Hospitals move linen, meals, waste and stores in tall wheeled carts. Porters push them for kilometres a day and hurt their backs. Our customers want a driverless vehicle that runs in under a standing cart, picks it up and carries it to another floor by corridor and goods lift. The cart's own casters are worn and mixed, so they must hang clear of the floor on the way.

The carts exist and won't change. Each has a free tunnel under it, 650 mm wide and 360 mm high, with a flat underside and a 13.56 MHz tag, 47 mm across, at its centre. The vehicle must know which cart it has taken.

It works among patients and visitors, to ISO 3691-4. It is wiped down with disinfectant and meets wet floors. It recharges without hands. If it dies in a corridor, staff must be able to roll it aside with its cart, without tools.

We build special vehicles in small series. No single tool may cost more than €20,000, and two people assemble each vehicle.

| Target | Limit |
|---|---|
| Yearly volume | 150 |
| Payload | 500 kg |
| Cart tunnel, width x height | 650 x 360 mm |
| Length | at most 1,900 mm |
| Mass, empty | at most 320 kg |
| Casters clear of the floor | at least 20 mm |
| Time to pick up or set down | at most 5 s |
| Speed, loaded, level | at least 1.4 m/s |
| Ramp, loaded | 7 %, at 0.8 m/s or more |
| Lift-door sill | 10 mm |
| Turning circle, no cart | at most 3.0 m across |
| Braking distance, loaded, level | at most 1.0 m |
| Protection | IP54 |
| Running time per charge | 6 h |
| Full recharge | at most 2.5 h |
| Works cost | at most €26,000 |

---

**A vehicle that must fit under a cart**

The tunnel sets everything. I make the vehicle 615.9 mm wide, which leaves 17 mm a side, and 344.3 mm high. That leaves 15.7 mm under the cart, so a 40 mm stroke lifts the casters 24.3 mm.

A piece-by-piece estimate puts the mass near 276 kg against a budget of 255 kg. I size the drives for the heavier figure: 776 kg with the load.

**Three wheels or six**

One layout has two driven wheels at mid-length and castors at the corners. It turns about its own middle. But with castors 1,200 mm apart, the middle stands 0.07 x 600 x 600 / 1,200 = 21 mm off the floor at a ramp's foot. The drive wheels would need that much sprung travel under load, and there would be two motors, gearboxes and brakes to pay for.

I choose one steered drive wheel in front and two fixed load wheels 900 mm behind it. Three wheels stand on any floor, and one drive serves the cost limit. With 90 degrees of steering each way the vehicle pivots about the middle of the fixed axle. The nose tip is 1,345 mm from there, so the circle is 2.69 m.

The price is a narrow support triangle: level with the cart's centre it is 115 mm wide each side (255 x 405 / 900). Two sprung castors steady the front corners. They press with 100 N each, and with 300 N on a 10 mm sill. They have 18 mm of rise.

**Ramp, speed and stopping**

On the ramp, with 1.4 % rolling resistance, the pull is 776 x 9.81 x 0.084 = 640 N, or 64 N m at a 200 mm wheel. A 700 W motor of 2.2 N m through 32:1 gives 66 N m after losses, up to 3,000 rpm, which is 0.98 m/s. Field weakening takes it to 1.57 m/s on the level. The planetary gearbox sits inside the wheel and holds its own taper roller bearings, so the tunnel's width suffices.

The spring-applied brake gives 3.5 x 32 = 112 N m, under the gearbox's 120. That is 1,120 N at the floor. The motor's rotor must stop too, and counts there as 0.5 x 1.5 x 0.04² x 32² / 0.1² = 123 kg. So the loaded vehicle stops in 899 x 1.57² / (2 x 1,120) = 0.99 m. The payload alone puts 2,700 N on the drive wheel, and the castors on a sill take 700 N of it. At a grip of 0.6 the remaining 2,000 N hold 1,200 N, before the vehicle's own weight counts. Unladen, the brake may lock the wheel.

Turning on the spot scrubs the tyre. With about 4.2 kN on a 50 mm tread that takes 0.6 x 4,200 x 0.05 / 4 = 32 N m. A 15 N m gear motor on a 25-tooth pinion and a 125-tooth gear gives 60 N m after losses. The wheel stands under the middle of a crossed roller bearing of 50.9 kN static rating, so its load puts no steady moment on it.

**Forty millimetres, level, in four seconds**

Payload and deck weigh 5.36 kN. Four screw jacks would carry it, but they need a chain to all four, and the height depends on where they stop. I use four cranks of 20 mm throw on two 25 mm shafts, which a chain keeps in phase. Half a turn is the whole stroke. At the top the load has no lever on the shafts, and stopping 5 degrees out costs 0.08 mm.

The worst torque is 5,360 x 0.02 = 107 N m at mid-stroke. A 130 N m gear motor through 16 and 20 teeth gives 150 after losses, at 45 degrees/s. A corner carries 1.34 kN, 49 mm outside its bearing's middle: 66 N m, or about 52 MPa where the sprockets' keyways cut the shaft, before the chains' pull. If the cart stands on two corners this doubles to 104 MPa. Quenched and tempered 42CrMo4 yields at 750, but fatigue at the keyways, with torque and the chains' pull, is still to be worked out.

The rollers run in tracks of wear steel under four load cells, which show an overloaded or lopsided cart. Four posts in bronze bushes keep braking forces off the cranks. Stopping cart and deck at 1,120 / 899 = 1.25 m/s² takes 546 x 1.25 = 680 N. All on one raised post, 65 mm from its shoulder, that is a nominal 62 MPa. The beam's 4 mm wall above it sees about 90 by estimate, still to be tested.

**Materials for wet floors and 150 a year**

The chassis is a folded tub of 6.35 mm stainless 304 with welded walls. Painted steel would chip and rust under disinfectant. The plate is thick enough for tapped threads. Laser and press brake need no tools of their own, so most of the structure is made that way. The deck is a welded tube frame under a 1.9 mm skin, and equipment plates are aluminium, to hold the mass down.

The end hoods are about 585 mm wide. Injection moulds of that size would break the tool limit, so I vacuum-form them in 3 mm ABS. The drive wheel's housing does get a mould, since it needs ears, ribs and a true round rim in one piece. Shafts, hubs and gears are turned, milled or hobbed.

**Keeping water out of a room with a moving lid**

Tub, deck and noses form one closed room, and all wheels run outside it. The deck's skirts slide on foam wipers, and the pumped air passes two felt filters. The wheel housing turns with the steering in a rubber lip on the floor.

**People, current and cables**

A safety scanner at each end watches the path. The side panels float on springs before contact strips and trip after 2.4 mm. Each end has a stop button. A polycarbonate pad lets the reader see the cart's tag through the steel deck.

A 25.6 V, 100 Ah lithium iron phosphate pack holds 2,560 Wh. It charges at 50 A through two sprung shoes from floor contacts; a diode module keeps the shoes dead on the road. The shoes ride 20 mm up, and a ramp's crest reaches 16. The front band rides at 38 mm, where the ramp has risen 31.

Power cables run along one wall and most signals along the other. Traction cables drop through the hollow steering bearing, and a loop reaches the deck. There are no hoses.

For a dead vehicle, a sprung key position lifts the traction brake from a standby battery: 0.6 Ah at 1.05 A lasts half an hour. Letting go of the key drops the brake.

**Building and opening it**

The frame is welded first, then takes collector, load wheels, castors and equipment plates. The drive module is built on the bench and lowered in. Lift, wiring and battery follow. The deck frame is set down on its rollers, and keepers are screwed under them. Noses, skin and side bumpers close it. For service, twelve screws free the skin; with the tag reader and its carrier off, the leads undone and two screws out, the battery lifts straight up.

**Check against the brief**

- Volume 150: met in the choice of processes; only the wheel housing needs an injection mould.
- Payload 500 kg: the sums above cover lift and drive; the shafts' fatigue is open, and deck beams and axles are to be tested under load.
- Tunnel: met, 615.9 x 344.3 mm.
- Length: met, 1,699 mm.
- Mass: met, 255 kg budgeted, about 276 estimated; to be weighed.
- Casters clear: 24.3 mm unloaded; tyres and deck may sag by 4.3 at most, to be measured.
- Pick-up time: met, 4 s.
- Speed: met, 1.57 m/s by the drive, 1.4 if braking limits it.
- Ramp: to be tested. The sum asks 64 of the rated 66 N m, at up to 0.98 m/s; rolling resistance above about 1.7 % would use up that margin.
- Sill: 10 mm are left under the shoes and 8 mm of castor travel. Climbing it is to be tested: from standstill the loaded drive wheel needs 4,200 x 0.0436 = 183 N m, and the drive's peak is 185. The edge also asks a grip of 43.6 / 90 = 0.48; where a wet sill gives less, the vehicle must take it with a run-up.
- Turning circle: met, 2.69 m.
- Braking: not shown at full speed. The sum gives 0.99 m, which leaves nothing for the brake's delay. Top speed must come down: 1.4 m/s gives 0.79 m and leaves 0.15 s. That is to be tested, also on wet floors, where the tyre needs a grip of 776 x 1.25 / 4,200 = 0.23; the unladen case is open too.
- IP54: to be tested.
- Disinfectant: to be tested with the hospitals' own agents. Chlorine can pit 304, and some agents crack polycarbonate and ABS; what fails needs another grade.
- Two assemblers: not shown; the weights of frame, drive module and deck, and any hoist for them, are to be worked out.
- Running time: 2,560 / 300 = 8.5 h at an estimated 300 W; to be tested.
- Recharge: 2 h at 50 A; the taper at the end is to be tested.
- Tag reading: to be tested on carts.
- Rolling aside: missed if it dies with the steering at 90 degrees. It then only turns on the spot; pushed straight, the tyre drags with 0.6 x 4,200 = 2,520 N. Before release, staff must get a way to turn the steering by hand, without tools and under full load. It has to bring 32 N m to the steering gear and turn the motor's gears along with it, from a place that a hand reaches under a cart. That is still to be worked out, and the model doesn't have it. Rolling itself is still to be tested, above all with the steering left at a large angle.
- ISO 3691-4: to be assessed. The end bands have no contact switch and rely on the scanners. A carried cart is wider than the side panels; how its sides are guarded must be settled before release.
- Tool limit and works cost: not costed. One drive, formed hoods and cut sheet serve them, but the mould and all parts must be priced first.

A tall cart stands only about 0.26 g sideways by estimate, so corners are taken slowly: at full speed a bend of 1.57² / (0.26 x 9.81) = 0.97 m radius would tip it. The safety controller, which reads both load wheels, is yet to be set to stop the vehicle when their speeds show more than 0.13 g at the cart's middle. At full speed that is a bend of 1.57² / (0.13 x 9.81) = 1.93 m radius, while slow pivoting stays free. Braking in the bend adds 1,120 / (899 x 9.81) = 0.13 g at right angles, which makes 0.18 g in all. The limit is still to be proved with the tallest cart.

Weak spots I accept: the deck can't be lowered by hand, so a dead vehicle leaves with its cart. A foot on a hood presses its rim down by some millimetres.

design.py (build123d, millimetres) builds the pieces and their assembly, and ends with product, the parts list, where each made piece names the folder of its shop programs. Its other words: bodies: what moves as one, the first standing still; joins: how the copies of a body hold; joints: a tree, each at 0 in the pose drawn; stops: copies that meet at the end of a range; loops: pins that close a linkage; couples: gears, screws, belts and cables; rolls: how it runs on the floor; springs: their two ends; order: each copy with the way it comes from, and how far; show: about six seconds of the product at work; along: threaded on before the wire is fixed; bends: pressed aside as the other moves; carries: the load of its use; yearly: how many are made in a year; spec: the ratings, loads, sizes and flows of such a product; drives: what moves each axis; tools: tool points with their payload; unit: two parts of one bought reducer or screw; harnesses: wires and cables with their ends, holds and runs, cut to length. Part 1 of 5:

FILE: design.py
"""Hospital cart carrier: a tricycle AGV with a lifting deck. Millimetres; z up, the display end toward -y."""
import functools
import math

from build123d import *

LENGTH, WIDTH, HEIGHT = 1699.2, 615.9, 344.3
CLEARANCE = 30
STROKE = 40
PLATE, SHEET, SKIN, PANEL = 6.35, 3.04, 1.9, 1.52  # stock gauges
PLATE_R, BRACKET_R, SHEET_R, PANEL_R = 12, 7, 4, 2  # inside bend radii; short bends in plate are bottomed to the smaller one

# Deck
DECK_L, DECK_W, SKIRT_Z, APRON_Z, DECK_RELIEF, DECK_SEAM = 1236, 586, 150, 244, 2, 0.8
STRIP_L, STRIP_W, STRIP_T, BACKING_T, STRIP_R, STRIP_X = 1180, 78, 5, 4.76, 12, 239
STRIP_SCREWS, COUNTERSINK = [-500, -300, -100, 100, 300, 500], 9
PAD_W, PAD_L, PAD_T = 265, 250, 5
DECK_TOP = HEIGHT - STRIP_T - BACKING_T
BEAM_W, BEAM_H, BEAM_L, BEAM_X, TUBE_WALL, TUBE_R = 60, 30, 1210, 250, 4, 5
BEAM_Z = DECK_TOP - SKIN - BEAM_H
CROSS_L, CROSS_MID, CROSS_TUBES = 2 * BEAM_X - BEAM_W, 112, [-585, -200, 585]  # the battery lifts out between the two inner tubes
TRAY_W, TRAY_FRONT, TRAY_SCREWS = 220, 32, [(x, CROSS_MID) for x in (-95, 0, 95)]
PHOTOCELLS = [(-88, 60), (88, 60)]
READER, READER_Y, DECK_BOARD_Y = (130, 100, 26), -28, 66
CARRIER_W, CARRIER_ENDS, CARRIER_SCREWS = 54, (-94, 84), [(-17, 74), (17, 74)]

# Noses, measured from their rear edge
NOSE_Y = 622
NOSE_L = LENGTH / 2 - NOSE_Y
BAND_T, BAND_HALF, CORNER_R, BOW_R, BAND_TOP = 4.76, 298, 190, 470, 198
BAND_Z = 38  # a 7% ramp has risen 31 under the tip when the drive wheel reaches its foot
BAND_FLAT = 6  # a short straight between two curves
SLOT_Z, SLOT_START, NOTCH_W, NOTCH_TOP = (62, 110), 42, 40, 160
HOOD_Z, HOOD_TOP, HOOD_INSET, HOOD_SLOPE, HOOD_DRAFT, HOOD_T, HOOD_EDGE = 190, 320, 5, 13, 3, 3, 8
POCKET_X, POCKET_Y, POCKET_DEEP, POCKET_DRAFT, POCKET_R, POCKET_ROOT = 168, 36, 26, 16, 18, 4
WINDOW_W, WINDOW_L, WINDOW_R, WINDOW_Y = 142, 108, 4, -88
SCREEN = (134, 100)
BUTTON_HOLE, BUTTON_Y, BUTTON_PITCH = 22.5, -184, 37
LAMPS, SONARS = [(-196, -142), (196, -142)], [(-241, -68), (241, -68)]
STOP_AT, AERIAL_AT = (196, -74), (50, -60)
SHELF_Z, SHELF_HALF, SHELF_BOLT_Z = 118, 245, 148
GUSSET_X, GUSSET_TIP, GUSSET_TOP, EAR_W = 216, -140, 220, 37
SHELF_BOLTS = [(s * x, z) for s in (-1, 1) for x, z in ((70, SHELF_BOLT_Z), (155, SHELF_BOLT_Z), (228, SHELF_BOLT_Z), (228, GUSSET_TOP - 6))]
WIPER, WIPER_Z = (556, 8, 6), 308
HOOD_SEAL, HOOD_SEAL_Z, SHELF_SEAL, NOTCH_SEAL = (5, 6), HOOD_Z - 4.4, (13, 4), (14, 8)  # foam: width and thickness
NOSE_GASKET, NOSE_GASKET_TOP, NIP = (10, 15), 238, 1  # the nip is how far a seal's edge is drawn into what it lies against
BLOCK_ANGLES, BLOCK_W, BLOCK_D, BLOCK_H = [-14, -54, -126, -166], 15, 20, HOOD_SEAL_Z - SHELF_Z
SOLE_T, SOLE_BACK = PLATE, -24  # the white plate inside the band's lower hoop
SOLE_TAB_X, SOLE_TAB_W, SOLE_TAB_TOP, SOLE_EYE = 192, 104, 86, 24
SOLE_SCREWS = [(s * (SOLE_TAB_X + x), 76) for s in (-1, 1) for x in (-38, 38)]  # a driver reaches them through the scanner's slot
LEG_X, LEG_W, LEG_Y, LEG_FOOT, LEG_NUTS = 113, 50, -30, 31, [(-13, -10), (13, -10)]
DISPLAY_STUDS, GASKET_T, GASKET_GAP = [WINDOW_Y - 36, WINDOW_Y + 36], 3, 2
SCANNER_W, SCANNER_D, SCANNER_H, SCANNER_R, SCANNER_Y, SCANNER_Z, OPTIC_H = 102, 105, 93, 32, -164, 108, 52
SCANNER_BACK = SCANNER_Y + SCANNER_D / 2
INDICATOR, INDICATOR_AT = (14, 4, 28), (-8, 2 - SCANNER_D / 2)  # the dark tongue that runs up from the scanner's window
SCANNER_HOLES = [(x, z) for x in (-36, 36) for z in (152, 184)]
SCANNER_FEET = [(-20, SCANNER_BACK + 22), (20, SCANNER_BACK + 22)]
FLOOR_SENSORS, SOUNDER_AT, NOSE_BOARD_Y = [(-120, -105), (120, -105)], (184, -60), -42
STANDBY, STANDBY_AT = (56, 72, 46), (-174, -90)

# Frame
TUB_W, TUB_TOP, FRAME_L, END_W, END_TOP = 430, 288, 1224, 562, 298
TUB_L, WALL_X, FLOOR_Z = FRAME_L - 2 * PLATE, TUB_W / 2 - PLATE, CLEARANCE + PLATE
BULKHEAD_Y, BULKHEAD_TOP = -188, 270
TRUNK_X, TRUNK_Z, GROMMET_HOLE = 186, 188, 32
MOUNT_D, MOUNT_H, MOUNT_STUD = 20, 15, 6
LACING_BARS = [(460, 239), (336, 208), (254, 187)]  # y and top of the bars that the harnesses are tied to
LACING_W, LACING_LEG, LACING_SCREWS = 24, 50, [-25, -38]

# Seals: guards and wipers close the room under the deck all round, at every height of the lift
GUARD_T, GUARD_Z, GUARD_X = 2.28, 206.2, 287
GUARD_W, GUARD_TOP, END_STEP = GUARD_X - TUB_W / 2, GUARD_Z + GUARD_T, 198
SIDE_WIPER_W, VENT, VENT_SLOT, VENT_PITCH, VENT_LAP, FILTER_T = 14, (36, 300), 7, 10, 8, 5
LEAD_PITCH, ACCESS_HOLE = 14, 18

# Side bumpers: each panel floats on two rows of sprung studs, in front of two contact strips on a carrier
PANEL_X, PANEL_Z, PANEL_LEDGE = WIDTH / 2, 32, 7
PANEL_TRAVEL = PANEL_X - PANEL_LEDGE - DECK_W / 2
STUD_D, STUD_L, PANEL_SPRING_OD, PANEL_WIRE = 7.1, 20, 12, 0.9
PANEL_SPRING_L = STUD_L - PANEL - SHEET
SILL_X, SILL_Z, SILL_H, SILL_END = PANEL_X - STUD_L, 100, 88, 330
EDGE_L, EDGE_H, EDGE_DZ, LEAD_Y = 1180, 15, 34, 362
PANEL_MOUNTS, BUMPER_CARRIER_Z = [-594, -198, 198, 594], (35, 146)
PANEL_STUDS = [(y, 46) for y in PANEL_MOUNTS] + [(-378, SILL_Z), (378, SILL_Z)]
CORNER_SCREWS = [(262, SILL_Z - 11), (262, SILL_Z + 11)]

# Wheels
WHEEL_D, WHEEL_W, TRACK, WHEELBASE, STEER_Y = 200, 50, 510, 900, -405
AXLE_Y, AXLE_Z = STEER_Y + WHEELBASE, WHEEL_D / 2
AXLE_PAD_T, AXLE_PCD, READ_R = 9.53, 62, 60
STUB_D, STUB_FLANGE, STUB_FLANGE_T, STUB_SHOULDER, STUB_SPIGOT, STUB_SEAT, STUB_L = 24.97, 84, 8, 10, 30, 69.5, 83.4
TYRE_BORE, HUB_D, HUB_LIP, HUB_BORE, HUB_WEB, HUB_PILOT, HUB_PCD = 170, 170.1, (174, 3), 152, 11, 32, 50
KNURL_L, KEEPER_PCD = 30, 158
POLE_RING, POLE_SEAT, POLE_PILOT = (104, 134, 2.5), 6.2, (103.9, 2)  # the seat lies this far from the hub's end, which leaves 1 to the read head
POLE_LIP, POLE_SLEEVE = (54, 1.5), (62.4, 70, 10.5)  # bore and thickness; bore, outside and length
# Two sprung castors steady the front corners. They press with 100 N, and 300 N on a 10 mm sill, so the drive wheel keeps its grip
CASTOR_X, CASTOR_Y, CASTOR_H, CASTOR_DROOP, CASTOR_RISE = 226, -547, 130, 4, 18
CASTOR_D, CASTOR_RIM, CASTOR_W, CASTOR_TREAD, CASTOR_TRAIL, CASTOR_AXLE = 60, 46, 48, 18, 20, 12
CASTOR_PLATE, CASTOR_SCREWS, CASTOR_SEAT, CASTOR_STEM = (76, 4), [(x, y) for x in (-30, 30) for y in (-30, 30)], 66, (16, 42)
CASTOR_SPRING = (27, 36, CASTOR_H - CASTOR_PLATE[1] - CASTOR_SEAT)
WELL_X, WELL_Y, WELL_CORNER = CASTOR_X - 62, CASTOR_Y + 62, 32  # the corner is cut off for the traction motor's swing

# Steering and traction
MODULE, GEAR_TEETH, PINION_TEETH, BACKLASH = 2, 125, 25, 0.12
GEAR_Z, GEAR_T, GEAR_BORE, GEAR_BOSS = 217, 16, 72, 114
PINION_X = MODULE * (GEAR_TEETH + PINION_TEETH) / 2
PINION_T, PINION_L, PINION_HUB, PINION_BORE = 18, 30, 34, 14
SENSE_T, SENSE_L, SENSE_HUB, SENSE_BORE, SENSE_FLAT = 10, 26, 32, 8, 0.8
RING_D, RING_OD, RING_H, RING_PITCH, RING_PCI, RING_PCO, RING_SEAT = 80, 165, 22, 124, 97, 148, 3
RING_Z = GEAR_Z + GEAR_T + 1
BRIDGE_Z, BRIDGE_T, BRIDGE_BORE = RING_Z + RING_H - RING_SEAT, 15.88, 134
BRIDGE_TOP = BRIDGE_Z + BRIDGE_T
LEDGE_W, LEDGE_H, LEDGE_L, LEDGE_SCREW = 25, 20, 140, 48
LEDGE_X = WALL_X - LEDGE_W / 2
STOP_R, STOP_ANGLE, BUFFER_H = 100, 102, 10
SADDLE_Z, SADDLE_W, SADDLE_L, SADDLE_GAP, SADDLE_FLOOR = 200, 60, 132, 100, 10
SADDLE_SCREWS = [(x, y) for x in (-18, 18) for y in (-58, 58)]
FORK_X, FORK_T, FORK_W, FORK_TOP_W, FORK_EAR, FORK_BORE, FORK_NOTCH = -36, 19.05, 120, 200, 25, 60, (52, 38)
FORK_SCREWS, FORK_DOWELS = [-90, -74, 74, 90], [-50, 50]
ARM_L, ARM_W, ARM_Y, ARM_SCREW_X = 82, 30, 83, 34
HOUSE_R, HOUSE_X, HOUSE_T, HOUSE_EDGE, HOUSE_DRAFT, HOUSE_SCREWS, HOUSE_PLUG = 107, 41, 2.5, 15, 1, [-18, 18], 64
HOUSE_DISC, HOUSE_Z, WHEEL_HOLE, FLOOR_SEAL = 228, (32, 37), 236, (226, 260, 2)
TONGUE_X, TONGUE_W, TONGUE_L = -28, 14, 22
ROTOR_KEYS = [17, -88]
GEARBOX_FLANGE, GEARBOX_PCD, MOTOR_PCD, MOTOR_L, BRAKE_L, BRAKE_PCD, TRACTION_RATIO = 112, 98, 142, 78, 42.8, 90, 32
HOUSE_BORE = GEARBOX_FLANGE + 0.6

# Lift
CHAIN_PITCH, ROLLER_D, BIG_TEETH, SMALL_TEETH, LONG_LINKS, SHORT_LINKS = 12.7, 8.51, 20, 16, 100, 42
SHAFT_D, SHAFT_L, SHAFT_Z, SHAFT_LEAD, CHAIN_X = 25, 470, 250, 0.3, 160
SHAFT_Y = (LONG_LINKS - BIG_TEETH) * CHAIN_PITCH / 4
LIFT_DROP, LIFT_X, LIFT_BOLTS, LIFT_SLOT = 152.2, 120, [(y, z) for z in (-18, 18) for y in (-45, 45)], (6, 9)  # the screws lie outside the chain
LIFT_Z = SHAFT_Z - LIFT_DROP
STAND_TABS, STAND_TAB = [-22, 22], (14, 4)  # they locate the stand in slots of the floor, which are welded shut from below
THROW, CRANK_T, CRANK_R, CRANK_NOSE = STROKE / 2, 18, 24, 12
KEY_W, KEY_H, KEY_DEEP, KEY_TOP, SPROCKET_L, SPROCKET_T = 8, 7, 4, 15.8, 28, 7.2
SPROCKET_KEY_X = CHAIN_X + (SPROCKET_T - SPROCKET_L) / 2
FOLLOWER_D, CELL_H, CELL_SCREW, CELL_BOLT = 26, 40, 36, 14
RACE_W, RACE_L, RACE_GAP, RACE_WALL = 26, 92, 27, 22
KEEPER_L, KEEPER_SCREWS = 70, [(-20, -11), (20, -11)]
RACE_ROOF = BEAM_Z - CELL_H - (SHAFT_Z - THROW + FOLLOWER_D / 2)
RACE_H = RACE_ROOF + RACE_WALL
POST_D, POST_L, POST_Y = 19.4, 89, 550  # the play takes up half a degree of lean between post and bush over the stroke
POST_FLANGE, POST_FLANGE_T, POST_ROOT, POST_EDGE, POST_SCREWS = 50, 12, 3, 1, [(0, -17), (0, 17)]
GUIDE_Z, GUIDE_H, GUIDE_L, GUIDE_OUT, BUSH_OD = 235, 40, 60, 21, 26
GUIDE_SCREWS = [(y, z) for y in (-21, 21) for z in (9, 31)]
FLAGS_X, SHAFT_SLOT = [-120, -96], 40
TENSIONER, TENSIONER_X, TENSIONER_SCREWS, TENSIONER_SLOT = (40, 20, 46), -146, [(-9, -20), (9, -20)], (14, 6.6)
LINK_R = 5.9  # half the height of a chain plate

# Battery, charging and controls
BATTERY, BATTERY_STEP, BATTERY_STUDS = (330, 202, 256), (46, 202), [(-62, 78), (62, 78)]  # 16 litres; the terminals stand on a step
BATTERY_BOSS, BATTERY_SCREWS, BATTERY_TRAY_SCREWS = 5, [(-110, 242), (110, 242)], [(-172, 0), (172, 0)]
BATTERY_AT, BATTERY_Z = (18, BULKHEAD_Y + PLATE + BATTERY_BOSS + BATTERY[1] / 2), FLOOR_Z + SKIN
COLLECTOR_AT, COLLECTOR = (-149, 108), (94, 132, 47)
COLLECTOR_SCREWS = [(x, y) for x in (-38, 38) for y in (-58, 58)]
SHOE, SHOE_X, SHOE_Z, SHOE_PINS, SHOE_RAMP = (24, 90, 10), 18, 20, [-15, 15], (25, 9)  # the crest of a 7% ramp stands 16 high under the shoes
SHOE_ROOM, SHOE_ROOF = (74, 102, 8), 6
PIN_D, SPRING_L, SPRING_OD, SPRING_WIRE = 10, 24, 14, 1.2
PIN_L = FLOOR_Z + COLLECTOR[2] - SHOE_Z - SHOE[2]
RACK_Z = FLOOR_Z + MOUNT_H + PLATE
POWER_AT, POWER_PLATE, POWER_FEET = (48, 108), (296, 150), [(x, y) for x in (-138, 138) for y in (-65, 65)]
SWITCHGEAR, STUD_X, GEAR_PITCH = (54, 40, 56), 18, 62
SWITCH_ROW = [(-36 + GEAR_PITCH * k, -38) for k in range(3)]  # main fuse and the two drive contactors
ISOLATOR, ISOLATOR_Y, ISOLATOR_HOLE, ISOLATOR_GLAND, ISOLATOR_SCREWS = (64, 54, 40), 84, 36, 20, [(-26, 0), (26, 0)]
TAG_T, SPRING_WASHER = 0.8, (14, 1.5)
DIODE_AT, CHARGE_AT, FUSES_AT, FUSES = (-98, -38), (-98, 38), (96, 38), (64, 44, 40)
COIL_FUSE, COIL_FUSE_AT, COIL_FUSE_WAYS, LINK_W = (16, 40, 30), (-137, 0), [(0, -12), (0, 12)], 18
BAR_AT, BAR_L, BAR_PITCH, INSULATOR_H = (-2, 44), 126, 21, 25
BAR_SCREWS = [(BAR_PITCH * (k - 2.5), -10) for k in range(6)]
BAR_FEET = [(-42, 12), (42, 12)]
CONTROL_Y, CONTROL_PLATE, CONTROL_FEET = 462, (364, 280), [(x, y) for x in (-172, 172) for y in (-130, 130)]
CONTROL_NOTCH, CONTROL_NOTCH_X, DRIVES_Y = (90, 5), 93, -69  # the plate sways on its mounts, and keeps over 5 from the lift motor's stand
DRIVE, DRIVES_AT = (38, 104, 90), [(x, DRIVES_Y) for x in (140, 94, 48)]  # traction, steering, lift
CONVERTER, CONVERTER_AT = (36, 104, 80), (3, DRIVES_Y)
COMPUTER, COMPUTER_AT = (64, 110, 90), (122, 70)
SWITCH, SWITCH_AT, RADIO_AT = (30, 110, 75), (12, 70), (60, 70)
SAFETY, SAFETY_AT = (130, 110, 85), (-90, 70)
REACHES = {"Wheel encoder": 19.5, "Lift switch": 37, "Photocell": 34, "Floor sensor": 6}  # from the lock nut to the sensing face
BOARD_T, STANDOFF_L = 1.6, 12
IO_BOARD, IO_HOLES = (100, 64), [(x, y) for x in (-45, 45) for y in (-27, 27)]
HUB_BOARD, HUB_AT, HUB_HOLES = (130, 80), (-92, -72), [(x, y) for x in (-60, 0, 60) for y in (-35, 35)]
IO_PORTS = {**{f"J{k + 1}": (13 * (k - 2.5), 22) for k in range(6)}, "J7": (-31, -22), "J8": (-15, -22), "J9": (8, -22), "J10": (20, -22), "J11": (32, -22)}
HUB_AMPS = [0.35, 0.3, 1.3, 0.35, 0.13, 0.2, 1.55, 0.1, 0.1, 0.1, 1.05, 0.25]  # what each outlet's user takes
HUB_INLET, HUB_PORTS = (-56, -1.98), {f"J{k + 1}": (17 * (k % 6) - 34, 18 if k < 6 else -18, amps) for k, amps in enumerate(HUB_AMPS)}

# Sockets on top of the bought units: plug, x, y
SOCKETS = {
    "Motor drive": {"supply": ("XT90", 0, -42), "motor": ("ferrule", 0, -22), "feedback": ("pluggable 3.81 8", 0, -2), "inputs": ("pluggable 3.81 6", 0, 14),
                    "sto": ("pluggable 3.81 3", 0, 29), "bus": ("pluggable 3.81 4", 0, 44)},
    "Converter": {"in": ("XT30", 0, -38), "out": ("pluggable 3.81 2", 0, 0)},
    "Navigation computer": {"bus": ("pluggable 3.81 4", 0, -20), "lan": ("RJ45", 0, 20)},
    "Network switch": {"power": ("pluggable 3.81 2", 0, -47), **{f"lan{k + 1}": ("RJ45", 0, -32 + 15.5 * k) for k in range(6)}},
    "Wireless client": {"power": ("pluggable 3.81 2", 0, -30), "lan": ("RJ45", 0, 0), "aerial": ("SMA", 0, 35)},
    "Safety controller": {"bus": ("pluggable 3.81 4", -42, -30), "coils": ("pluggable 3.81 10", 0, -30), "edges": ("pluggable 3.81 8", 42, -30),
                          "stop1": ("pluggable 3.81 4", -42, 0), "scan1": ("pluggable 3.81 6", 0, 0), "wheel1": ("pluggable 3.81 5", -42, 30),
                          "stop2": ("pluggable 3.81 4", 42, 0), "scan2": ("pluggable 3.81 6", 0, 30), "wheel2": ("pluggable 3.81 5", 42, 30),
                          "feeds": ("pluggable 3.81 8", -21, -15), "sto": ("pluggable 3.81 9", 40, -15), "brake1": ("pluggable 3.81 2", 54, -46), "brake2": ("pluggable 3.81 2", 30, -46)},
}
PHASE_PITCH, FUSE_OUTLETS, BMS_AT, READER_SOCKET = 9, [(14 * k - 21, 13) for k in range(4)], (-126, 78), (40, 30)
SCANNER_PLUGS, DISPLAY_T, DISPLAY_SOCKETS = [(x, SCANNER_H + 11) for x in (-18, 18)], 28, {"RJ45": (-20, 30), "pluggable 3.81 2": (-50, 30)}
MOUTHS = {"XT90": (22, 11, 10), "XT30": (11, 6, 7), "RJ45": (14, 13.5, 13), "SMA": (8.5, 8.5, 4),
          **{f"pluggable 3.81 {n}": (3.81 * n + 1.4, 11.6, 6) for n in range(2, 11)}}

# Fasteners by thread size
PITCH = {3: 0.5, 4: 0.7, 5: 0.8, 6: 1, 8: 1.25, 10: 1.5, 12: 1.75}
TAP_DRILL = {3: 2.5, 4: 3.3, 5: 4.2, 6: 5, 8: 6.8, 10: 8.5}
CAP_HEAD = {3: (5.5, 2.5), 4: (7, 3), 5: (8.5, 4), 6: (10, 5), 8: (13, 6)}  # ISO 4762: head, key
WASHER_T = 1.6  # M6 and M8

UP = (Align.CENTER, Align.CENTER, Align.MIN)
DOWN = (Align.CENTER, Align.CENTER, Align.MAX)
HOOD_FACE = Plane(Pos(0, 0, HOOD_TOP) * Rot(HOOD_SLOPE, 0, 0))
POCKET_FACE = HOOD_FACE.offset(-POCKET_DEEP)


# ---------------------------------------------------------------- features that many pieces share

def polar(r, angle):
    return (r * math.cos(math.radians(angle)), r * math.sin(math.radians(angle)))


def circle_of(pcd, count, start=0):
    return [polar(pcd / 2, start + 360 * k / count) for k in range(count)]


def shifted(points, by):
    return [(x + by[0], y + by[1]) for x, y in points]


def ears(size, at=(0, 0)):
    """The two fixing holes of a cased unit."""
    return shifted([(0, -size[1] / 2 - 7), (0, size[1] / 2 + 7)], at)


def level(z):
    return Plane.XY.offset(z)


def holes(plane, points, d, depth):
    """Holes that start on a plane; a positive depth goes against its normal."""
    with Locations(plane), Locations(*points):
        Cylinder(d / 2, abs(depth), align=DOWN if depth > 0 else UP, mode=Mode.SUBTRACT)


def blind_threads(plane, points, d, depth):
    holes(plane, points, d, depth)
    holes(plane, points, TAP_DRILL[d], depth + math.copysign(3 * PITCH[d], depth))


def tie_holes(copy, depth):
    """M4 threads for the tie saddles that are screwed on this copy."""
    name, n = copy.rsplit("-", 1)
    for tie in SADDLES:
        if tie["on"] == copy:
            holes(Plane(PLACES[name][int(n) - 1].inverse() * tie["place"]), [(0, 0)], 4, depth)


def stack(*steps, z=0):
    """Cylinders (diameter, length), one on the other along z."""
    for d, length in steps:
        with Locations((0, 0, z)):
            Cylinder(d / 2, length, align=UP)
        z += length


def folded(plane, middle, t, r):
    """The section of a bent sheet, from the corners of its middle line."""
    with BuildSketch(plane) as section:
        with BuildLine():
            FilletPolyline(*middle, radius=r + t / 2)
        trace(line_width=t)
    return section.sketch


def half_section(points):
    """The (radius, z) outline of a turned piece."""
    with BuildSketch(Plane.XZ) as section:
        with BuildLine():
            Polyline(*points, close=True)
        make_face()
    return section.sketch


def gear_outline(teeth):
    """Involute teeth of 20 degrees, with a tooth on +x."""
    pitch_r = MODULE * teeth / 2
    base, tip, root = pitch_r * math.cos(math.radians(20)), pitch_r + MODULE, pitch_r - 1.25 * MODULE

    def half(r):
        rolled = [math.tan(a) - a for a in (math.radians(20), math.acos(min(base / r, 1)))]
        return math.degrees((math.pi * MODULE / 2 - BACKLASH) / (2 * pitch_r) + rolled[0] - rolled[1])

    low, step = max(base, root), 360 / teeth
    with BuildLine() as tooth:
        for side in (-1, 1):
            ThreePointArc(*[polar(r, side * half(r)) for r in (low, (low + tip) / 2, tip)])
            if low > root:
                Line(polar(root, side * half(low)), polar(low, side * half(low)))
        Line(polar(tip, -half(tip)), polar(tip, half(tip)))
        Line(polar(root, half(low)), polar(root, step - half(low)))
    return Face(Wire([edge.rotate(Axis.Z, k * step) for k in range(teeth) for edge in tooth.edges()]))


# ---------------------------------------------------------------- noses

BOW_ANGLE = math.degrees(math.asin((BAND_HALF - CORNER_R) / math.hypot(BOW_R - CORNER_R, BAND_FLAT)) - math.atan2(BAND_FLAT, BOW_R - CORNER_R))
BOW_CENTRE = Vector(0, BOW_R - NOSE_L)
CORNER_CENTRE = BOW_CENTRE + polar(BOW_R - CORNER_R, BOW_ANGLE - 90) + polar(BAND_FLAT, BOW_ANGLE)
BLOCK_R = math.sqrt((CORNER_R - BAND_T) ** 2 - (BLOCK_W / 2) ** 2) - BLOCK_D / 2
BLOCKS = [Pos(CORNER_CENTRE.X * (1 if a > -90 else -1), CORNER_CENTRE.Y, SHELF_Z) * Rot(0, 0, a) * Pos(BLOCK_R, 0, 0) for a in BLOCK_ANGLES]
BAND_NUTS = [(block.position.X, block.position.Y) for block in BLOCKS]
BUTTONS = [(k * BUTTON_PITCH, BUTTON_Y) for k in (-1, 0, 1)]


def nose_plan(inset, back, z, flat=BAND_FLAT):
    """The nose in plan: a wide bow between two corner arcs."""
    across = BAND_HALF - CORNER_R
    angle = BOW_ANGLE if flat else math.degrees(math.asin(across / (BOW_R - CORNER_R)))
    centre = BOW_CENTRE + polar(BOW_R - CORNER_R, angle - 90) + polar(flat, angle)
    with BuildSketch(level(z)) as plan:
        with BuildLine():
            bow = CenterArc(BOW_CENTRE, BOW_R - inset, -90 - angle, 2 * angle)
            right = CenterArc(centre, CORNER_R - inset, angle - 90, 90 - angle)
            left = CenterArc((-centre.X, centre.Y), CORNER_R - inset, 180, 90 - angle)
            if flat:
                Line(bow @ 1, right @ 0)
                Line(left @ 1, bow @ 0)
            Polyline(right @ 1, (BAND_HALF - inset, back), (inset - BAND_HALF, back), left @ 0)
        make_face()
    return plan.sketch


@functools.cache
def hood_form(wall):
    """The hood's outside (wall 0) or its inside, running on past both trim lines."""
    foot = HOOD_Z - 10
    grown = wall * math.tan(math.radians(45 - POCKET_DRAFT / 2))
    with BuildPart() as form:
        extrude(nose_plan(HOOD_INSET + wall, 20, foot, flat=0), 160, dir=(0, 0, 1))
        draft([f for f in form.faces() if abs(f.normal_at().Z) < 0.1], level(foot), HOOD_DRAFT)
        split(bisect_by=HOOD_FACE.offset(-wall), keep=Keep.BOTTOM)
        with BuildSketch(POCKET_FACE.offset(-wall)):  # the two sunk corners
            with Locations((POCKET_X + 150, -POCKET_Y - 150), (-POCKET_X - 150, -POCKET_Y - 150)):
                RectangleRounded(300 + 2 * grown, 300 + 2 * grown, POCKET_R + grown)
        extrude(amount=40, taper=-POCKET_DRAFT, mode=Mode.SUBTRACT)
        floor = [e for e in form.edges() if all(abs(POCKET_FACE.to_local_coords(e @ t).Z + wall) < 0.01 for t in (0, 0.5, 1))]
        fillet([e for e in floor if e.is_interior], POCKET_ROOT + wall)
        normals = {}
        for face in form.faces():
            for edge in face.edges():
                normals.setdefault(edge, []).append(face.normal_at(edge @ 0.5))
        fillet([e for e, n in normals.items() if n[0].dot(n[-1]) < 0.9 and (e @ 0.5).Z > HOOD_Z and (e @ 0.5).Y < 8], HOOD_EDGE - wall)
    return form.part


@functools.cache
def hood_shell():
    with BuildPart() as shell:
        add(hood_form(0))
        add(hood_form(HOOD_T), mode=Mode.SUBTRACT)
        with Locations((0, -NOSE_L / 2, HOOD_Z)):
            Box(WIDTH, NOSE_L, HOOD_TOP, align=UP, mode=Mode.INTERSECT)
    return shell.part


def make_front_hood():
    with BuildPart() as hood:
        add(hood_shell())
        with BuildSketch(HOOD_FACE.offset(1)):
            with Locations((0, WINDOW_Y)):
                RectangleRounded(WINDOW_W, WINDOW_L, WINDOW_R)
        extrude(amount=-6, mode=Mode.SUBTRACT)
        holes(HOOD_FACE.offset(1), BUTTONS, BUTTON_HOLE, 6)  # IEC 60947-5-1 panel holes
        holes(POCKET_FACE.offset(1), [*LAMPS, *SONARS, STOP_AT], BUTTON_HOLE, 6)
    return hood.part


def make_rear_hood():
    with BuildPart() as hood:
        add(hood_shell())
        holes(HOOD_FACE.offset(1), [BUTTONS[1], AERIAL_AT], BUTTON_HOLE, 6)
        holes(POCKET_FACE.offset(1), [*LAMPS, STOP_AT], BUTTON_HOLE, 6)
    return hood.part


def make_hood_back():
    """Bonded into the hood's rear edge, it shuts the nose off from the slot behind it"""
    slope = math.radians(HOOD_SLOPE)
    top = HOOD_TOP - HOOD_T / math.cos(slope) - HOOD_T * math.tan(slope)
    low, high = (BAND_HALF - HOOD_INSET - HOOD_T - (z - HOOD_Z + 10) * math.tan(math.radians(HOOD_DRAFT)) for z in (HOOD_Z, top))
    with BuildPart() as back:
        with BuildSketch(Plane.XZ) as outline:
            Polygon((-low, HOOD_Z), (low, HOOD_Z), (high, top), (-high, top), align=None)
            fillet(outline.vertices().group_by(Axis.Y)[-1], HOOD_EDGE - 2)
            with Locations((-TRUNK_X - 6, HOOD_Z)):  # the trunk and a gusset pass here, the other gusset there
                RectangleRounded(68, 2 * (GUSSET_TOP + 4 - HOOD_Z), 5, mode=Mode.SUBTRACT)
            with Locations((GUSSET_X, HOOD_Z)):
                RectangleRounded(14, 2 * (GUSSET_TOP + 4 - HOOD_Z), 5, mode=Mode.SUBTRACT)
        extrude(amount=HOOD_T)
    return back.part


def make_deck_wiper():
    """Closed-cell foam under a slip film, drawn free; the deck's apron squeezes it by a third over the whole stroke"""
    return make_block(*WIPER)


def make_bumper_band():
    start = -math.degrees(math.asin((SLOT_START + CORNER_CENTRE.Y) / CORNER_R))
    end = CORNER_CENTRE + polar(2 * CORNER_R, start)
    notch = math.degrees(NOTCH_W / 2 / BOW_R)
    with BuildPart() as band:
        extrude(nose_plan(0, 0, BAND_Z), BAND_TOP - BAND_Z, dir=(0, 0, 1))
        extrude(nose_plan(BAND_T, 5, BAND_Z), BAND_TOP, dir=(0, 0, 1), mode=Mode.SUBTRACT)
        with BuildSketch(level(SLOT_Z[0])):  # the scanner's slot, its ends square to the sheet
            Polygon((-end.X, -2 * NOSE_L), (end.X, -2 * NOSE_L), (end.X, end.Y), (CORNER_CENTRE.X, CORNER_CENTRE.Y), (-CORNER_CENTRE.X, CORNER_CENTRE.Y), (-end.X, end.Y), align=None)
        extrude(amount=SLOT_Z[1] - SLOT_Z[0], mode=Mode.SUBTRACT)
        with BuildSketch(level(SLOT_Z[1])):  # the notch for the scanner's indicator
            Polygon(BOW_CENTRE, BOW_CENTRE + polar(2 * BOW_R, -90 - notch), BOW_CENTRE + polar(2 * BOW_R, notch - 90), align=None)
        extrude(amount=NOTCH_TOP - SLOT_Z[1], mode=Mode.SUBTRACT)
    return band.part


def make_bumper_plate():
    """Welded into the band's lower hoop; its two tabs take a kick or a foot to the end wall."""
    back, mid = NOSE_Y - FRAME_L / 2, BAND_Z + SOLE_T / 2
    tab = [(SOLE_BACK - 10, mid), (back - SOLE_T / 2, mid), (back - SOLE_T / 2, SOLE_TAB_TOP)]
    with BuildPart() as plate:
        extrude(nose_plan(BAND_T, 0, BAND_Z), SOLE_T, dir=(0, 0, 1))
        split(bisect_by=Plane.XZ.offset(-SOLE_BACK))
        for x in (-SOLE_TAB_X, SOLE_TAB_X):
            extrude(folded(Plane.YZ.offset(x), tab, SOLE_T, PLATE_R), SOLE_TAB_W / 2, both=True)
        holes(Plane.XZ.offset(-back), SOLE_SCREWS, 7, -SOLE_T)
        holes(level(BAND_Z), FLOOR_SENSORS, SOLE_EYE, -SOLE_T)  # the floor sensors look through
    return plate.part


def make_band_block():
    """Welded inside the band and screwed down to the shelf; its top backs the hood's seal, and carries the rim of a hood that is stepped on"""
    with BuildPart() as block:
        Box(BLOCK_D, BLOCK_W, BLOCK_H)
        Hole(6.6 / 2)
    return block.part


def make_hood_seal():
    """Closed-cell foam inside the band, drawn free; the hood's rim squeezes it by over a quarter"""
    wide, thick = HOOD_SEAL
    with BuildPart() as seal:
        extrude(nose_plan(BAND_T, NOSE_Y - FRAME_L / 2 - NOSE_GASKET[1], HOOD_SEAL_Z), thick, dir=(0, 0, 1))
        extrude(nose_plan(BAND_T + wide, 0, HOOD_SEAL_Z), thick, dir=(0, 0, 1), mode=Mode.SUBTRACT)
    return seal.part


def make_shelf_seal():
    """Closed-cell foam under the shelf's edge; it lies against the band and round the scanner"""
    (wide, thick), top = SHELF_SEAL, SHELF_Z - SHEET
    with BuildPart() as seal:
        extrude(nose_plan(BAND_T - NIP, NOSE_Y - FRAME_L / 2 - NOSE_GASKET[1], top), thick, dir=(0, 0, -1))
        extrude(nose_plan(BAND_T + wide, 0, top), thick, dir=(0, 0, -1), mode=Mode.SUBTRACT)
        with Locations((0, SCANNER_Y + wide / 2, top)):
            Box(SCANNER_W + 2 * wide, SCANNER_D + wide, thick, align=DOWN)
        with BuildSketch(level(top)) as opening:
            with Locations((0, SCANNER_Y)):
                Rectangle(SCANNER_W - 2 * NIP, SCANNER_D - 2 * NIP)
            fillet(opening.vertices().group_by(Axis.Y)[0], SCANNER_R - NIP)
            with Locations((0, BAND_T - NOSE_L)):  # the notch's seal stands here
                Rectangle(NOTCH_W + 2 * NOTCH_SEAL[0], 2 * NOTCH_SEAL[1])
            with Locations(*BAND_NUTS):
                Circle(4.5)
        extrude(amount=-thick, mode=Mode.SUBTRACT)
    return seal.part


def make_notch_seal():
    """Closed-cell foam behind the band's notch, drawn free and flat; the scanner's face squeezes it by about a fifth"""
    (wide, thick), low, foot = NOTCH_SEAL, SHELF_Z - SHEET - SHELF_SEAL[1], (Align.CENTER, Align.MIN)
    with BuildPart() as seal:
        with BuildSketch(Plane.XZ.offset(NOSE_L - BAND_T)), Locations((0, low)):
            Rectangle(NOTCH_W + 2 * wide, NOTCH_TOP + wide - low, align=foot)
            Rectangle(NOTCH_W + 2, NOTCH_TOP + 1 - low, align=foot, mode=Mode.SUBTRACT)
        extrude(amount=-thick)
    return seal.part


def make_nose_gasket():
    """Soft film-faced foam on the end wall, drawn free; the hood's back squeezes it by a third, and its feet close on shelf and band"""
    (wide, thick), top, low, knee = NOSE_GASKET, NOSE_GASKET_TOP, SHELF_Z - SHEET - NIP, HOOD_Z + 4
    inner, outer = SHELF_HALF - NIP, BAND_HALF - BAND_T + NIP
    half = [(GUARD_X - wide, top - wide), (GUARD_X - wide, knee + wide), (inner, HOOD_Z - 20), (inner, low), (outer, low), (outer, knee), (GUARD_X, knee + wide), (GUARD_X, top)]
    with BuildPart() as gasket:
        with BuildSketch(Plane.XZ.offset(FRAME_L / 2 - NOSE_Y)):
            Polygon(*half, *[(-x, z) for x, z in half[::-1]], align=None)
        extrude(amount=thick)
    return gasket.part


def make_nose_shelf():
    back, mid = NOSE_Y - FRAME_L / 2, SHELF_Z - SHEET / 2
    with BuildPart() as shelf:
        extrude(nose_plan(HOOD_INSET + 1, -2, SHELF_Z), SHEET, dir=(0, 0, -1))
        extrude(folded(Plane.YZ, [(-20, mid), (back - SHEET / 2, mid), (back - SHEET / 2, SHELF_BOLT_Z + 16)], SHEET, SHEET_R), SHELF_HALF, both=True)
        with Locations(*[(s * (SHELF_HALF - EAR_W / 2), back - SHEET / 2, SHELF_BOLT_Z) for s in (-1, 1)]):  # tall ears behind the gussets
            Box(EAR_W, SHEET, GUSSET_TOP + 4 - SHELF_BOLT_Z, align=UP)
        with BuildSketch(level(SHELF_Z)):  # the scanner hangs through
            with Locations((0, SCANNER_BACK + 1 - SCANNER_D)):
                RectangleRounded(SCANNER_W + 3, 2 * SCANNER_D, 2)
        extrude(amount=-SHEET, mode=Mode.SUBTRACT)
        top = level(SHELF_Z)
        holes(Plane.XZ.offset(-back), SHELF_BOLTS, 7, -SHEET)
        holes(top, BAND_NUTS, 6.4, SHEET)
        holes(top, shifted(LEG_NUTS, (LEG_X, 0)) + shifted(LEG_NUTS, (-LEG_X, 0)), 6.2, SHEET)
        holes(top, SCANNER_FEET, 6.2, SHEET)
        holes(top, [SOUNDER_AT] + shifted(circle_of(22, 6), SOUNDER_AT), 7, SHEET)
        holes(top, FLOOR_SENSORS, 12, SHEET)
        holes(top, shifted(IO_HOLES, (0, NOSE_BOARD_Y)) + ears((50, 50), SOUNDER_AT) + ears(STANDBY, STANDBY_AT), 3, SHEET)
    return shelf.part


def make_nose_gusset():
    """Two are welded on each shelf and run out to the band's front blocks: a person may step on the nose, and the scanner stays level"""
    root, relief = NOSE_Y - FRAME_L / 2 - SHEET, SHEET_R + 2
    with BuildPart() as gusset:
        with BuildSketch(Plane.YZ):
            Polygon((GUSSET_TIP, SHELF_Z), (root - relief, SHELF_Z), (root, SHELF_Z + relief), (root, GUSSET_TOP), (root - 15, GUSSET_TOP), (GUSSET_TIP, SHELF_Z + 20), align=None)
        extrude(amount=SHEET / 2, both=True)
    return gusset.part


def make_scanner_bracket():
    y, z = SCANNER_BACK + SHEET / 2, SHELF_Z + SHEET / 2
    with BuildPart() as bracket:
        extrude(folded(Plane.YZ, [(y, 196), (y, z), (y + 30, z)], SHEET, SHEET_R), 48, both=True)
        holes(Plane.XZ.offset(-SCANNER_BACK), SCANNER_HOLES, 6.2, SHEET)  # with play, to level the scan
        holes(level(SHELF_Z), SCANNER_FEET, 5.5, -SHEET)
    return bracket.part


def make_hood_leg():
    slope = math.radians(HOOD_SLOPE)
    top, foot = HOOD_TOP - (HOOD_T + SHEET / 2) / math.cos(slope), SHELF_Z + SHEET / 2
    under_hood = [(y, top + y * math.tan(slope)) for y in (LEG_Y, -150)]
    with BuildPart() as leg:
        extrude(folded(Plane.YZ, [(LEG_Y + LEG_FOOT, foot), (LEG_Y, foot), *under_hood], SHEET, SHEET_R), LEG_W / 2, both=True)
        holes(level(SHELF_Z), LEG_NUTS, 6.4, -SHEET)
        holes(HOOD_FACE, [(0, y) for y in DISPLAY_STUDS], 4, 10)
    return leg.part


def make_display_gasket():
    """Closed-cell foam, drawn free; the display squeezes it by a third"""
    with BuildPart() as gasket:
        with BuildSketch():
            RectangleRounded(WINDOW_W + 18, WINDOW_L + 18, WINDOW_R + 9)
            RectangleRounded(WINDOW_W + 2, WINDOW_L + 2, WINDOW_R + 1, mode=Mode.SUBTRACT)
        extrude(amount=-GASKET_T)
    return gasket.part


# ---------------------------------------------------------------- deck and sides

def make_deck_skin():
    x, y, bend, relief = DECK_W / 2 - SKIN / 2, DECK_L / 2 - SKIN / 2, SHEET_R + SKIN, DECK_RELIEF
    skirt, apron = SKIRT_Z - DECK_TOP, APRON_Z - DECK_TOP
    with BuildPart() as skin:
        extrude(folded(Plane.XZ, [(-x, skirt), (-x, -SKIN / 2), (x, -SKIN / 2), (x, skirt)], SKIN, SHEET_R), DECK_L / 2 - bend - relief, both=True)
        extrude(folded(Plane.YZ, [(-y, apron), (-y, -SKIN / 2), (y, -SKIN / 2), (y, apron)], SKIN, SHEET_R), DECK_W / 2 - bend - relief, both=True)
        with Locations((-x, 0, -bend - relief), (x, 0, -bend - relief)):  # the flanges close the corners
            Box(SKIN, DECK_L, -skirt - bend - relief, align=DOWN)
        with Locations((0, -y, -bend - relief), (0, y, -bend - relief)):
            Box(DECK_W - 2 * (SKIN + DECK_SEAM), SKIN, -apron - bend - relief, align=DOWN)
        with BuildSketch():
            RectangleRounded(210, 190, 10)
        extrude(amount=-SKIN, mode=Mode.SUBTRACT)
        holes(Plane.XY, [(s * STRIP_X, y) for s in (-1, 1) for y in STRIP_SCREWS], 7, SKIN)
    return skin.part


def make_corner_sealant():
    """It fills the bend relief at a corner of the skin, and the seam below it; the origin is the skin's sharp corner"""
    bend, inward = SHEET_R + SKIN, (Align.MAX,) * 3
    with BuildPart() as sealant:
        Box(*[bend + DECK_RELIEF] * 3, align=inward)
        fillet(sealant.edges().group_by(Axis.Z)[-1].sort_by_distance((0, 0, 0))[:2], bend)
        with Locations((-SKIN, 0, -bend)):
            Box(DECK_SEAM, SKIN, DECK_TOP - bend - APRON_Z, align=inward)
    return sealant.part


def make_strip_backing():
    with BuildPart() as backing:
        with BuildSketch():
            RectangleRounded(STRIP_W, STRIP_L, STRIP_R)
        extrude(amount=BACKING_T)
        with Locations(*[(0, y, BACKING_T) for y in STRIP_SCREWS]):
            CounterSinkHole(2.25, COUNTERSINK / 2, counter_sink_angle=90)
    return backing.part


def make_load_strip():
    with BuildPart() as strip:
        with BuildSketch():
            RectangleRounded(STRIP_W, STRIP_L, STRIP_R)
        extrude(amount=STRIP_T)
        holes(Plane.XY, [(0, y) for y in STRIP_SCREWS], COUNTERSINK + 0.5, -STRIP_T)  # the screws come out through the rubber
    return strip.part


def make_centre_pad():
    with BuildPart() as pad:
        with BuildSketch():
            RectangleRounded(PAD_W, PAD_L, 6)
        extrude(amount=PAD_T)
    return pad.part


def make_deck_beam():
    bolts = [(x, s * y) for s in (-1, 1) for x, y in [*shifted(POST_SCREWS, (0, POST_Y)), (0, SHAFT_Y - CELL_BOLT), (0, SHAFT_Y + CELL_BOLT)]]
    with BuildPart() as beam:
        with BuildSketch(Plane.XZ):
            RectangleRounded(BEAM_W, BEAM_H, TUBE_R)
            RectangleRounded(BEAM_W - 2 * TUBE_WALL, BEAM_H - 2 * TUBE_WALL, TUBE_R - TUBE_WALL, mode=Mode.SUBTRACT)
        extrude(amount=BEAM_L / 2, both=True)
        holes(level(-BEAM_H / 2), bolts, 10.5, -TUBE_WALL)  # with play, to line the posts up with their bushes
        holes(level(BEAM_H / 2), bolts, 18, TUBE_WALL)  # the bolts and their key go in here
        holes(level(BEAM_H / 2), [(STRIP_X - BEAM_X, y) for y in STRIP_SCREWS], 4, TUBE_WALL)
    return beam.part


def make_cross_tube():
    with BuildPart() as tube:
        with BuildSketch(Plane.YZ):
            RectangleRounded(BEAM_H, BEAM_H, TUBE_R)
            RectangleRounded(BEAM_H - 2 * TUBE_WALL, BEAM_H - 2 * TUBE_WALL, TUBE_R - TUBE_WALL, mode=Mode.SUBTRACT)
        extrude(amount=CROSS_L / 2, both=True)
    return tube.part


def make_middle_tube():
    with BuildPart() as tube:
        add(make_cross_tube())
        holes(level(-BEAM_H / 2), shifted(TRAY_SCREWS, (0, -CROSS_MID)), 4, -TUBE_WALL)
    return tube.part


def make_reader_tray():
    back = CROSS_MID + BEAM_H / 2
    with BuildPart() as tray:
        with BuildSketch():
            with Locations((0, (TRAY_FRONT + back) / 2)):
                RectangleRounded(TRAY_W, back - TRAY_FRONT, 8)
        extrude(amount=-SHEET)
        holes(Plane.XY, TRAY_SCREWS, 5, SHEET)
        holes(Plane.XY, PHOTOCELLS, 12, SHEET)
        holes(Plane.XY, shifted(IO_HOLES, (0, DECK_BOARD_Y)) + CARRIER_SCREWS, 3, SHEET)
    return tray.part


def make_reader_carrier():
    """It holds the tag reader out over the battery, and comes off from above."""
    with BuildPart() as carrier:
        with BuildSketch():
            with Locations((0, sum(CARRIER_ENDS) / 2)):
                RectangleRounded(CARRIER_W, CARRIER_ENDS[1] - CARRIER_ENDS[0], 6)
        extrude(amount=SHEET)
        holes(Plane.XY, CARRIER_SCREWS, 3.6, -SHEET)
        holes(Plane.XY, ears(READER, (0, READER_Y)), 3, -SHEET)
    return carrier.part


def make_side_panel():
    """A shallow pan: all four edges are turned in. Touched anywhere, it slides or rocks on its studs and presses a contact strip."""
    x, y, low, high, corner = -PANEL / 2, (DECK_L - PANEL) / 2, PANEL_Z + PANEL / 2, BAND_TOP - PANEL / 2, PANEL_R + PANEL + 1
    with BuildPart() as panel:
        extrude(folded(Plane.XZ, [(-PANEL_LEDGE, low), (x, low), (x, high), (-PANEL_LEDGE, high)], PANEL, PANEL_R), DECK_L / 2 - corner, both=True)
        extrude(folded(level((low + high) / 2), [(-PANEL_LEDGE, -y), (x, -y), (x, y), (-PANEL_LEDGE, y)], PANEL, PANEL_R), (BAND_TOP - PANEL_Z) / 2 - corner, both=True)
        holes(Plane.YZ, PANEL_STUDS, STUD_D, PANEL)
        holes(Plane.YZ, [(y, SILL_Z) for y in PANEL_MOUNTS], 10, PANEL)  # the carrier's screws lie 12 behind these
    return panel.part


def make_service_panel():
    """The panel on the left side, through which a hand reaches the isolator"""
    with BuildPart() as panel:
        add(make_side_panel())
        holes(Plane.YZ, [(ISOLATOR_Y, SILL_Z)], 48, PANEL)
    return panel.part


def make_bumper_carrier():
    """Strips, springs and panel are built on it, and come off with it as one"""
    low, high = BUMPER_CARRIER_Z
    with BuildPart() as carrier:
        with BuildSketch(Plane.YZ):
            with Locations((0, (low + high) / 2)):
                RectangleRounded(FRAME_L - 4, high - low, 4)
        extrude(amount=SHEET)
        holes(Plane.YZ, [(s * ISOLATOR_Y, SILL_Z) for s in (-1, 1)], 46, -SHEET)  # the isolator's knob
        holes(Plane.YZ, PANEL_STUDS, STUD_D + 0.9, -SHEET)  # room for the panel to rock
        holes(Plane.YZ, [(y, SILL_Z) for y in PANEL_MOUNTS], 6.4, -SHEET)
        holes(Plane.YZ, [(s * AXLE_Y, AXLE_Z) for s in (-1, 1)], 44, -SHEET)
        holes(Plane.YZ, [(e * LEAD_Y, SILL_Z + s * EDGE_DZ) for s, e in CORNERS], 14, -SHEET)
        holes(Plane.YZ, [(y, SILL_Z + s * EDGE_DZ) for _, y in ears((0, EDGE_L)) for s in (-1, 1)], 3, -SHEET)
    return carrier.part


def make_panel_spring():
    """Drawn as the sleeve that its coils fill"""
    return make_ring(PANEL_SPRING_OD - 2 * PANEL_WIRE, PANEL_SPRING_OD, PANEL_SPRING_L)


# ---------------------------------------------------------------- frame

def well_plan(side):
    """The front corner that a castor's well takes out of the tub."""
    corners = [(WELL_X, -TUB_L / 2), (END_W / 2, -TUB_L / 2), (END_W / 2, WELL_Y), (WELL_X + WELL_CORNER, WELL_Y), (WELL_X, WELL_Y - WELL_CORNER)]
    with BuildSketch() as plan:
        Polygon(*[(side * x, y) for x, y in corners[::side]], align=None)
        fillet([v for v in plan.vertices() if abs(v.X) < WALL_X and v.Y > CASTOR_Y], SHEET_R + SHEET)
    return plan.sketch

def make_tub():
    x, z = (TUB_W - PLATE) / 2, CLEARANCE + PLATE / 2
    side, floor = Plane.YZ.offset(TUB_W / 2), level(FLOOR_Z)
    with BuildPart() as tub:
        extrude(folded(Plane.XZ, [(-x, TUB_TOP), (-x, z), (x, z), (x, TUB_TOP)], PLATE, PLATE_R), TUB_L / 2, both=True)
        with BuildSketch(Plane.YZ):  # the lift shafts drop in from above
            with Locations((-SHAFT_Y, SHAFT_Z + 30), (SHAFT_Y, SHAFT_Z + 30)):
                SlotCenterToCenter(60, SHAFT_SLOT, rotation=90)
            with Locations((0, TUB_TOP)):  # the load cells' leads come in here
                RectangleRounded(350, 50, 15)
            with Locations(*[(s * (SHAFT_Y + UCFL_E / 2), SHAFT_Z) for s in (-1, 1)]):  # a level slot and a hole locate each bearing by its shoulder screws
                SlotCenterToCenter(1.5, UCFL_HOLE + 0.2)
        extrude(amount=TUB_W, both=True, mode=Mode.SUBTRACT)
        holes(side, [(s * (SHAFT_Y - UCFL_E / 2), SHAFT_Z) for s in (-1, 1)], UCFL_HOLE + 0.2, TUB_W)
        holes(side, shifted(LIFT_BOLTS, (SHAFT_Y, LIFT_Z)), ACCESS_HOLE, PLATE)  # a straight driver reaches the lift motor's screws
        holes(side, [(ISOLATOR_Y, SILL_Z)], ISOLATOR_HOLE, PLATE)
        holes(side, shifted(ISOLATOR_SCREWS, (ISOLATOR_Y, SILL_Z)), 5.5, PLATE)
        tie_holes("Tub-1", PLATE)
        holes(side, [(s * POST_Y + y, GUIDE_Z + z) for s in (-1, 1) for y, z in GUIDE_SCREWS], 7, TUB_W)
        holes(side, [(AXLE_Y, AXLE_Z)], STUB_SPIGOT + 0.3, TUB_W)
        holes(side, shifted(circle_of(AXLE_PCD, 4, 45), (AXLE_Y, AXLE_Z)), 9, TUB_W)
        holes(side, [(AXLE_Y, AXLE_Z + READ_R)], 12, TUB_W)
        holes(side, [(y, top + z) for y, top in LACING_BARS for z in LACING_SCREWS], 5.5, TUB_W)
        holes(side, [(LEAD_Y, SILL_Z)], GROMMET_HOLE, TUB_W)
        holes(floor, [(0, STEER_Y)], WHEEL_HOLE, PLATE)
        with BuildSketch(floor):
            with Locations(COLLECTOR_AT):
                RectangleRounded(*SHOE_ROOM)
            with Locations(*[(LIFT_X + PLATE / 2, SHAFT_Y + y) for y in STAND_TABS]):
                Rectangle(PLATE + 0.4, STAND_TAB[0] + 0.4)
        extrude(amount=-PLATE, mode=Mode.SUBTRACT)
        for s in (-1, 1):
            extrude(well_plan(s), CASTOR_H + PLATE, dir=(0, 0, 1), mode=Mode.SUBTRACT)
        holes(floor, shifted(COLLECTOR_SCREWS, COLLECTOR_AT) + shifted(BATTERY_TRAY_SCREWS, BATTERY_AT) + shifted(POWER_FEET, POWER_AT) + shifted(CONTROL_FEET, (0, CONTROL_Y)), 6, PLATE)
    return tub.part


def make_well_wall():
    x, y, corner = WELL_X + SHEET / 2, WELL_Y - SHEET / 2, WELL_CORNER - SHEET / 2 * (2 - math.sqrt(2))
    with BuildPart() as wall:
        extrude(folded(Plane.XY, [(x, -TUB_L / 2), (x, y - corner), (x + corner, y), (END_W / 2, y)], SHEET, SHEET_R), (CASTOR_H - CLEARANCE) / 2, both=True)
    return wall.part


def make_well_roof():
    with BuildPart() as roof:
        extrude(well_plan(1), PLATE / 2, both=True)
        holes(level(PLATE / 2), shifted(CASTOR_SCREWS, (CASTOR_X, CASTOR_Y)), 6, PLATE)
    return roof.part


def make_splash_guard():
    """It roofs the wet gap between tub and skirt, in which the load wheel runs. The air that the lift pumps passes its grille and filter."""
    with BuildPart() as guard:
        with BuildSketch():
            Rectangle(GUARD_W, TUB_L)
            with GridLocations(0, VENT_PITCH, 1, VENT[1] // VENT_PITCH):
                SlotOverall(VENT[0], VENT_SLOT, mode=Mode.SUBTRACT)
        extrude(amount=GUARD_T)
    return guard.part


def make_vent_filter():
    return make_block(VENT[0] + 2 * VENT_LAP, VENT[1] + 2 * VENT_LAP, FILTER_T)


def make_side_wiper():
    """This and the next two are closed-cell foam under a slip film, drawn free; skirts and aprons slide on them, and press them in by 2."""
    return make_block(SIDE_WIPER_W, TUB_L, WIPER[2])


def make_corner_wiper():
    return make_block(PLATE, END_TOP - END_STEP, WIPER[2])


def make_apron_wiper():
    return make_block(2 * (GUARD_X + WIPER[2]), *WIPER[1:])


def make_end_wall():
    with BuildPart() as wall:
        with BuildSketch():
            with Locations((0, (CLEARANCE + END_TOP) / 2)):
                RectangleRounded(END_W, END_TOP - CLEARANCE, 5)
            with Locations((0, (END_STEP + END_TOP) / 2)):  # out to the guards' edges, for the corner wipers
                RectangleRounded(2 * GUARD_X, END_TOP - END_STEP, 2)
        extrude(amount=PLATE)
        holes(Plane.XY, SHELF_BOLTS + SOLE_SCREWS + [(s * x, z) for s in (-1, 1) for x, z in CORNER_SCREWS], 6, -PLATE)
        holes(Plane.XY, [(-TRUNK_X, TRUNK_Z)], GROMMET_HOLE, -PLATE)
    return wall.part


def make_bulkhead():
    with BuildPart() as wall:
        with BuildSketch() as outline:
            with Locations((0, (FLOOR_Z + BULKHEAD_TOP) / 2)):
                Rectangle(2 * WALL_X, BULKHEAD_TOP - FLOOR_Z)
            chamfer(outline.vertices().group_by(Axis.Y)[0], PLATE_R)
            with Locations((-CHAIN_X + 2, SHAFT_Z - 34)):  # the chain's lower run
                RectangleRounded(28, 36, 8, mode=Mode.SUBTRACT)
            with Locations(*shifted(BATTERY_SCREWS, (BATTERY_AT[0], BATTERY_Z))):  # ears for the battery's screws, which a driver reaches over the shaft
                RectangleRounded(50, 34, 6)
                SlotCenterToCenter(4, 10, rotation=90, mode=Mode.SUBTRACT)
        extrude(amount=PLATE)
        holes(Plane.XY, [(-TRUNK_X, TRUNK_Z - 14), (TRUNK_X, TRUNK_Z - 14)], GROMMET_HOLE, -PLATE)
        holes(Plane.XY, shifted(TENSIONER_SCREWS, (TENSIONER_X, TENSIONER_Z)), 6, -PLATE)
    return wall.part
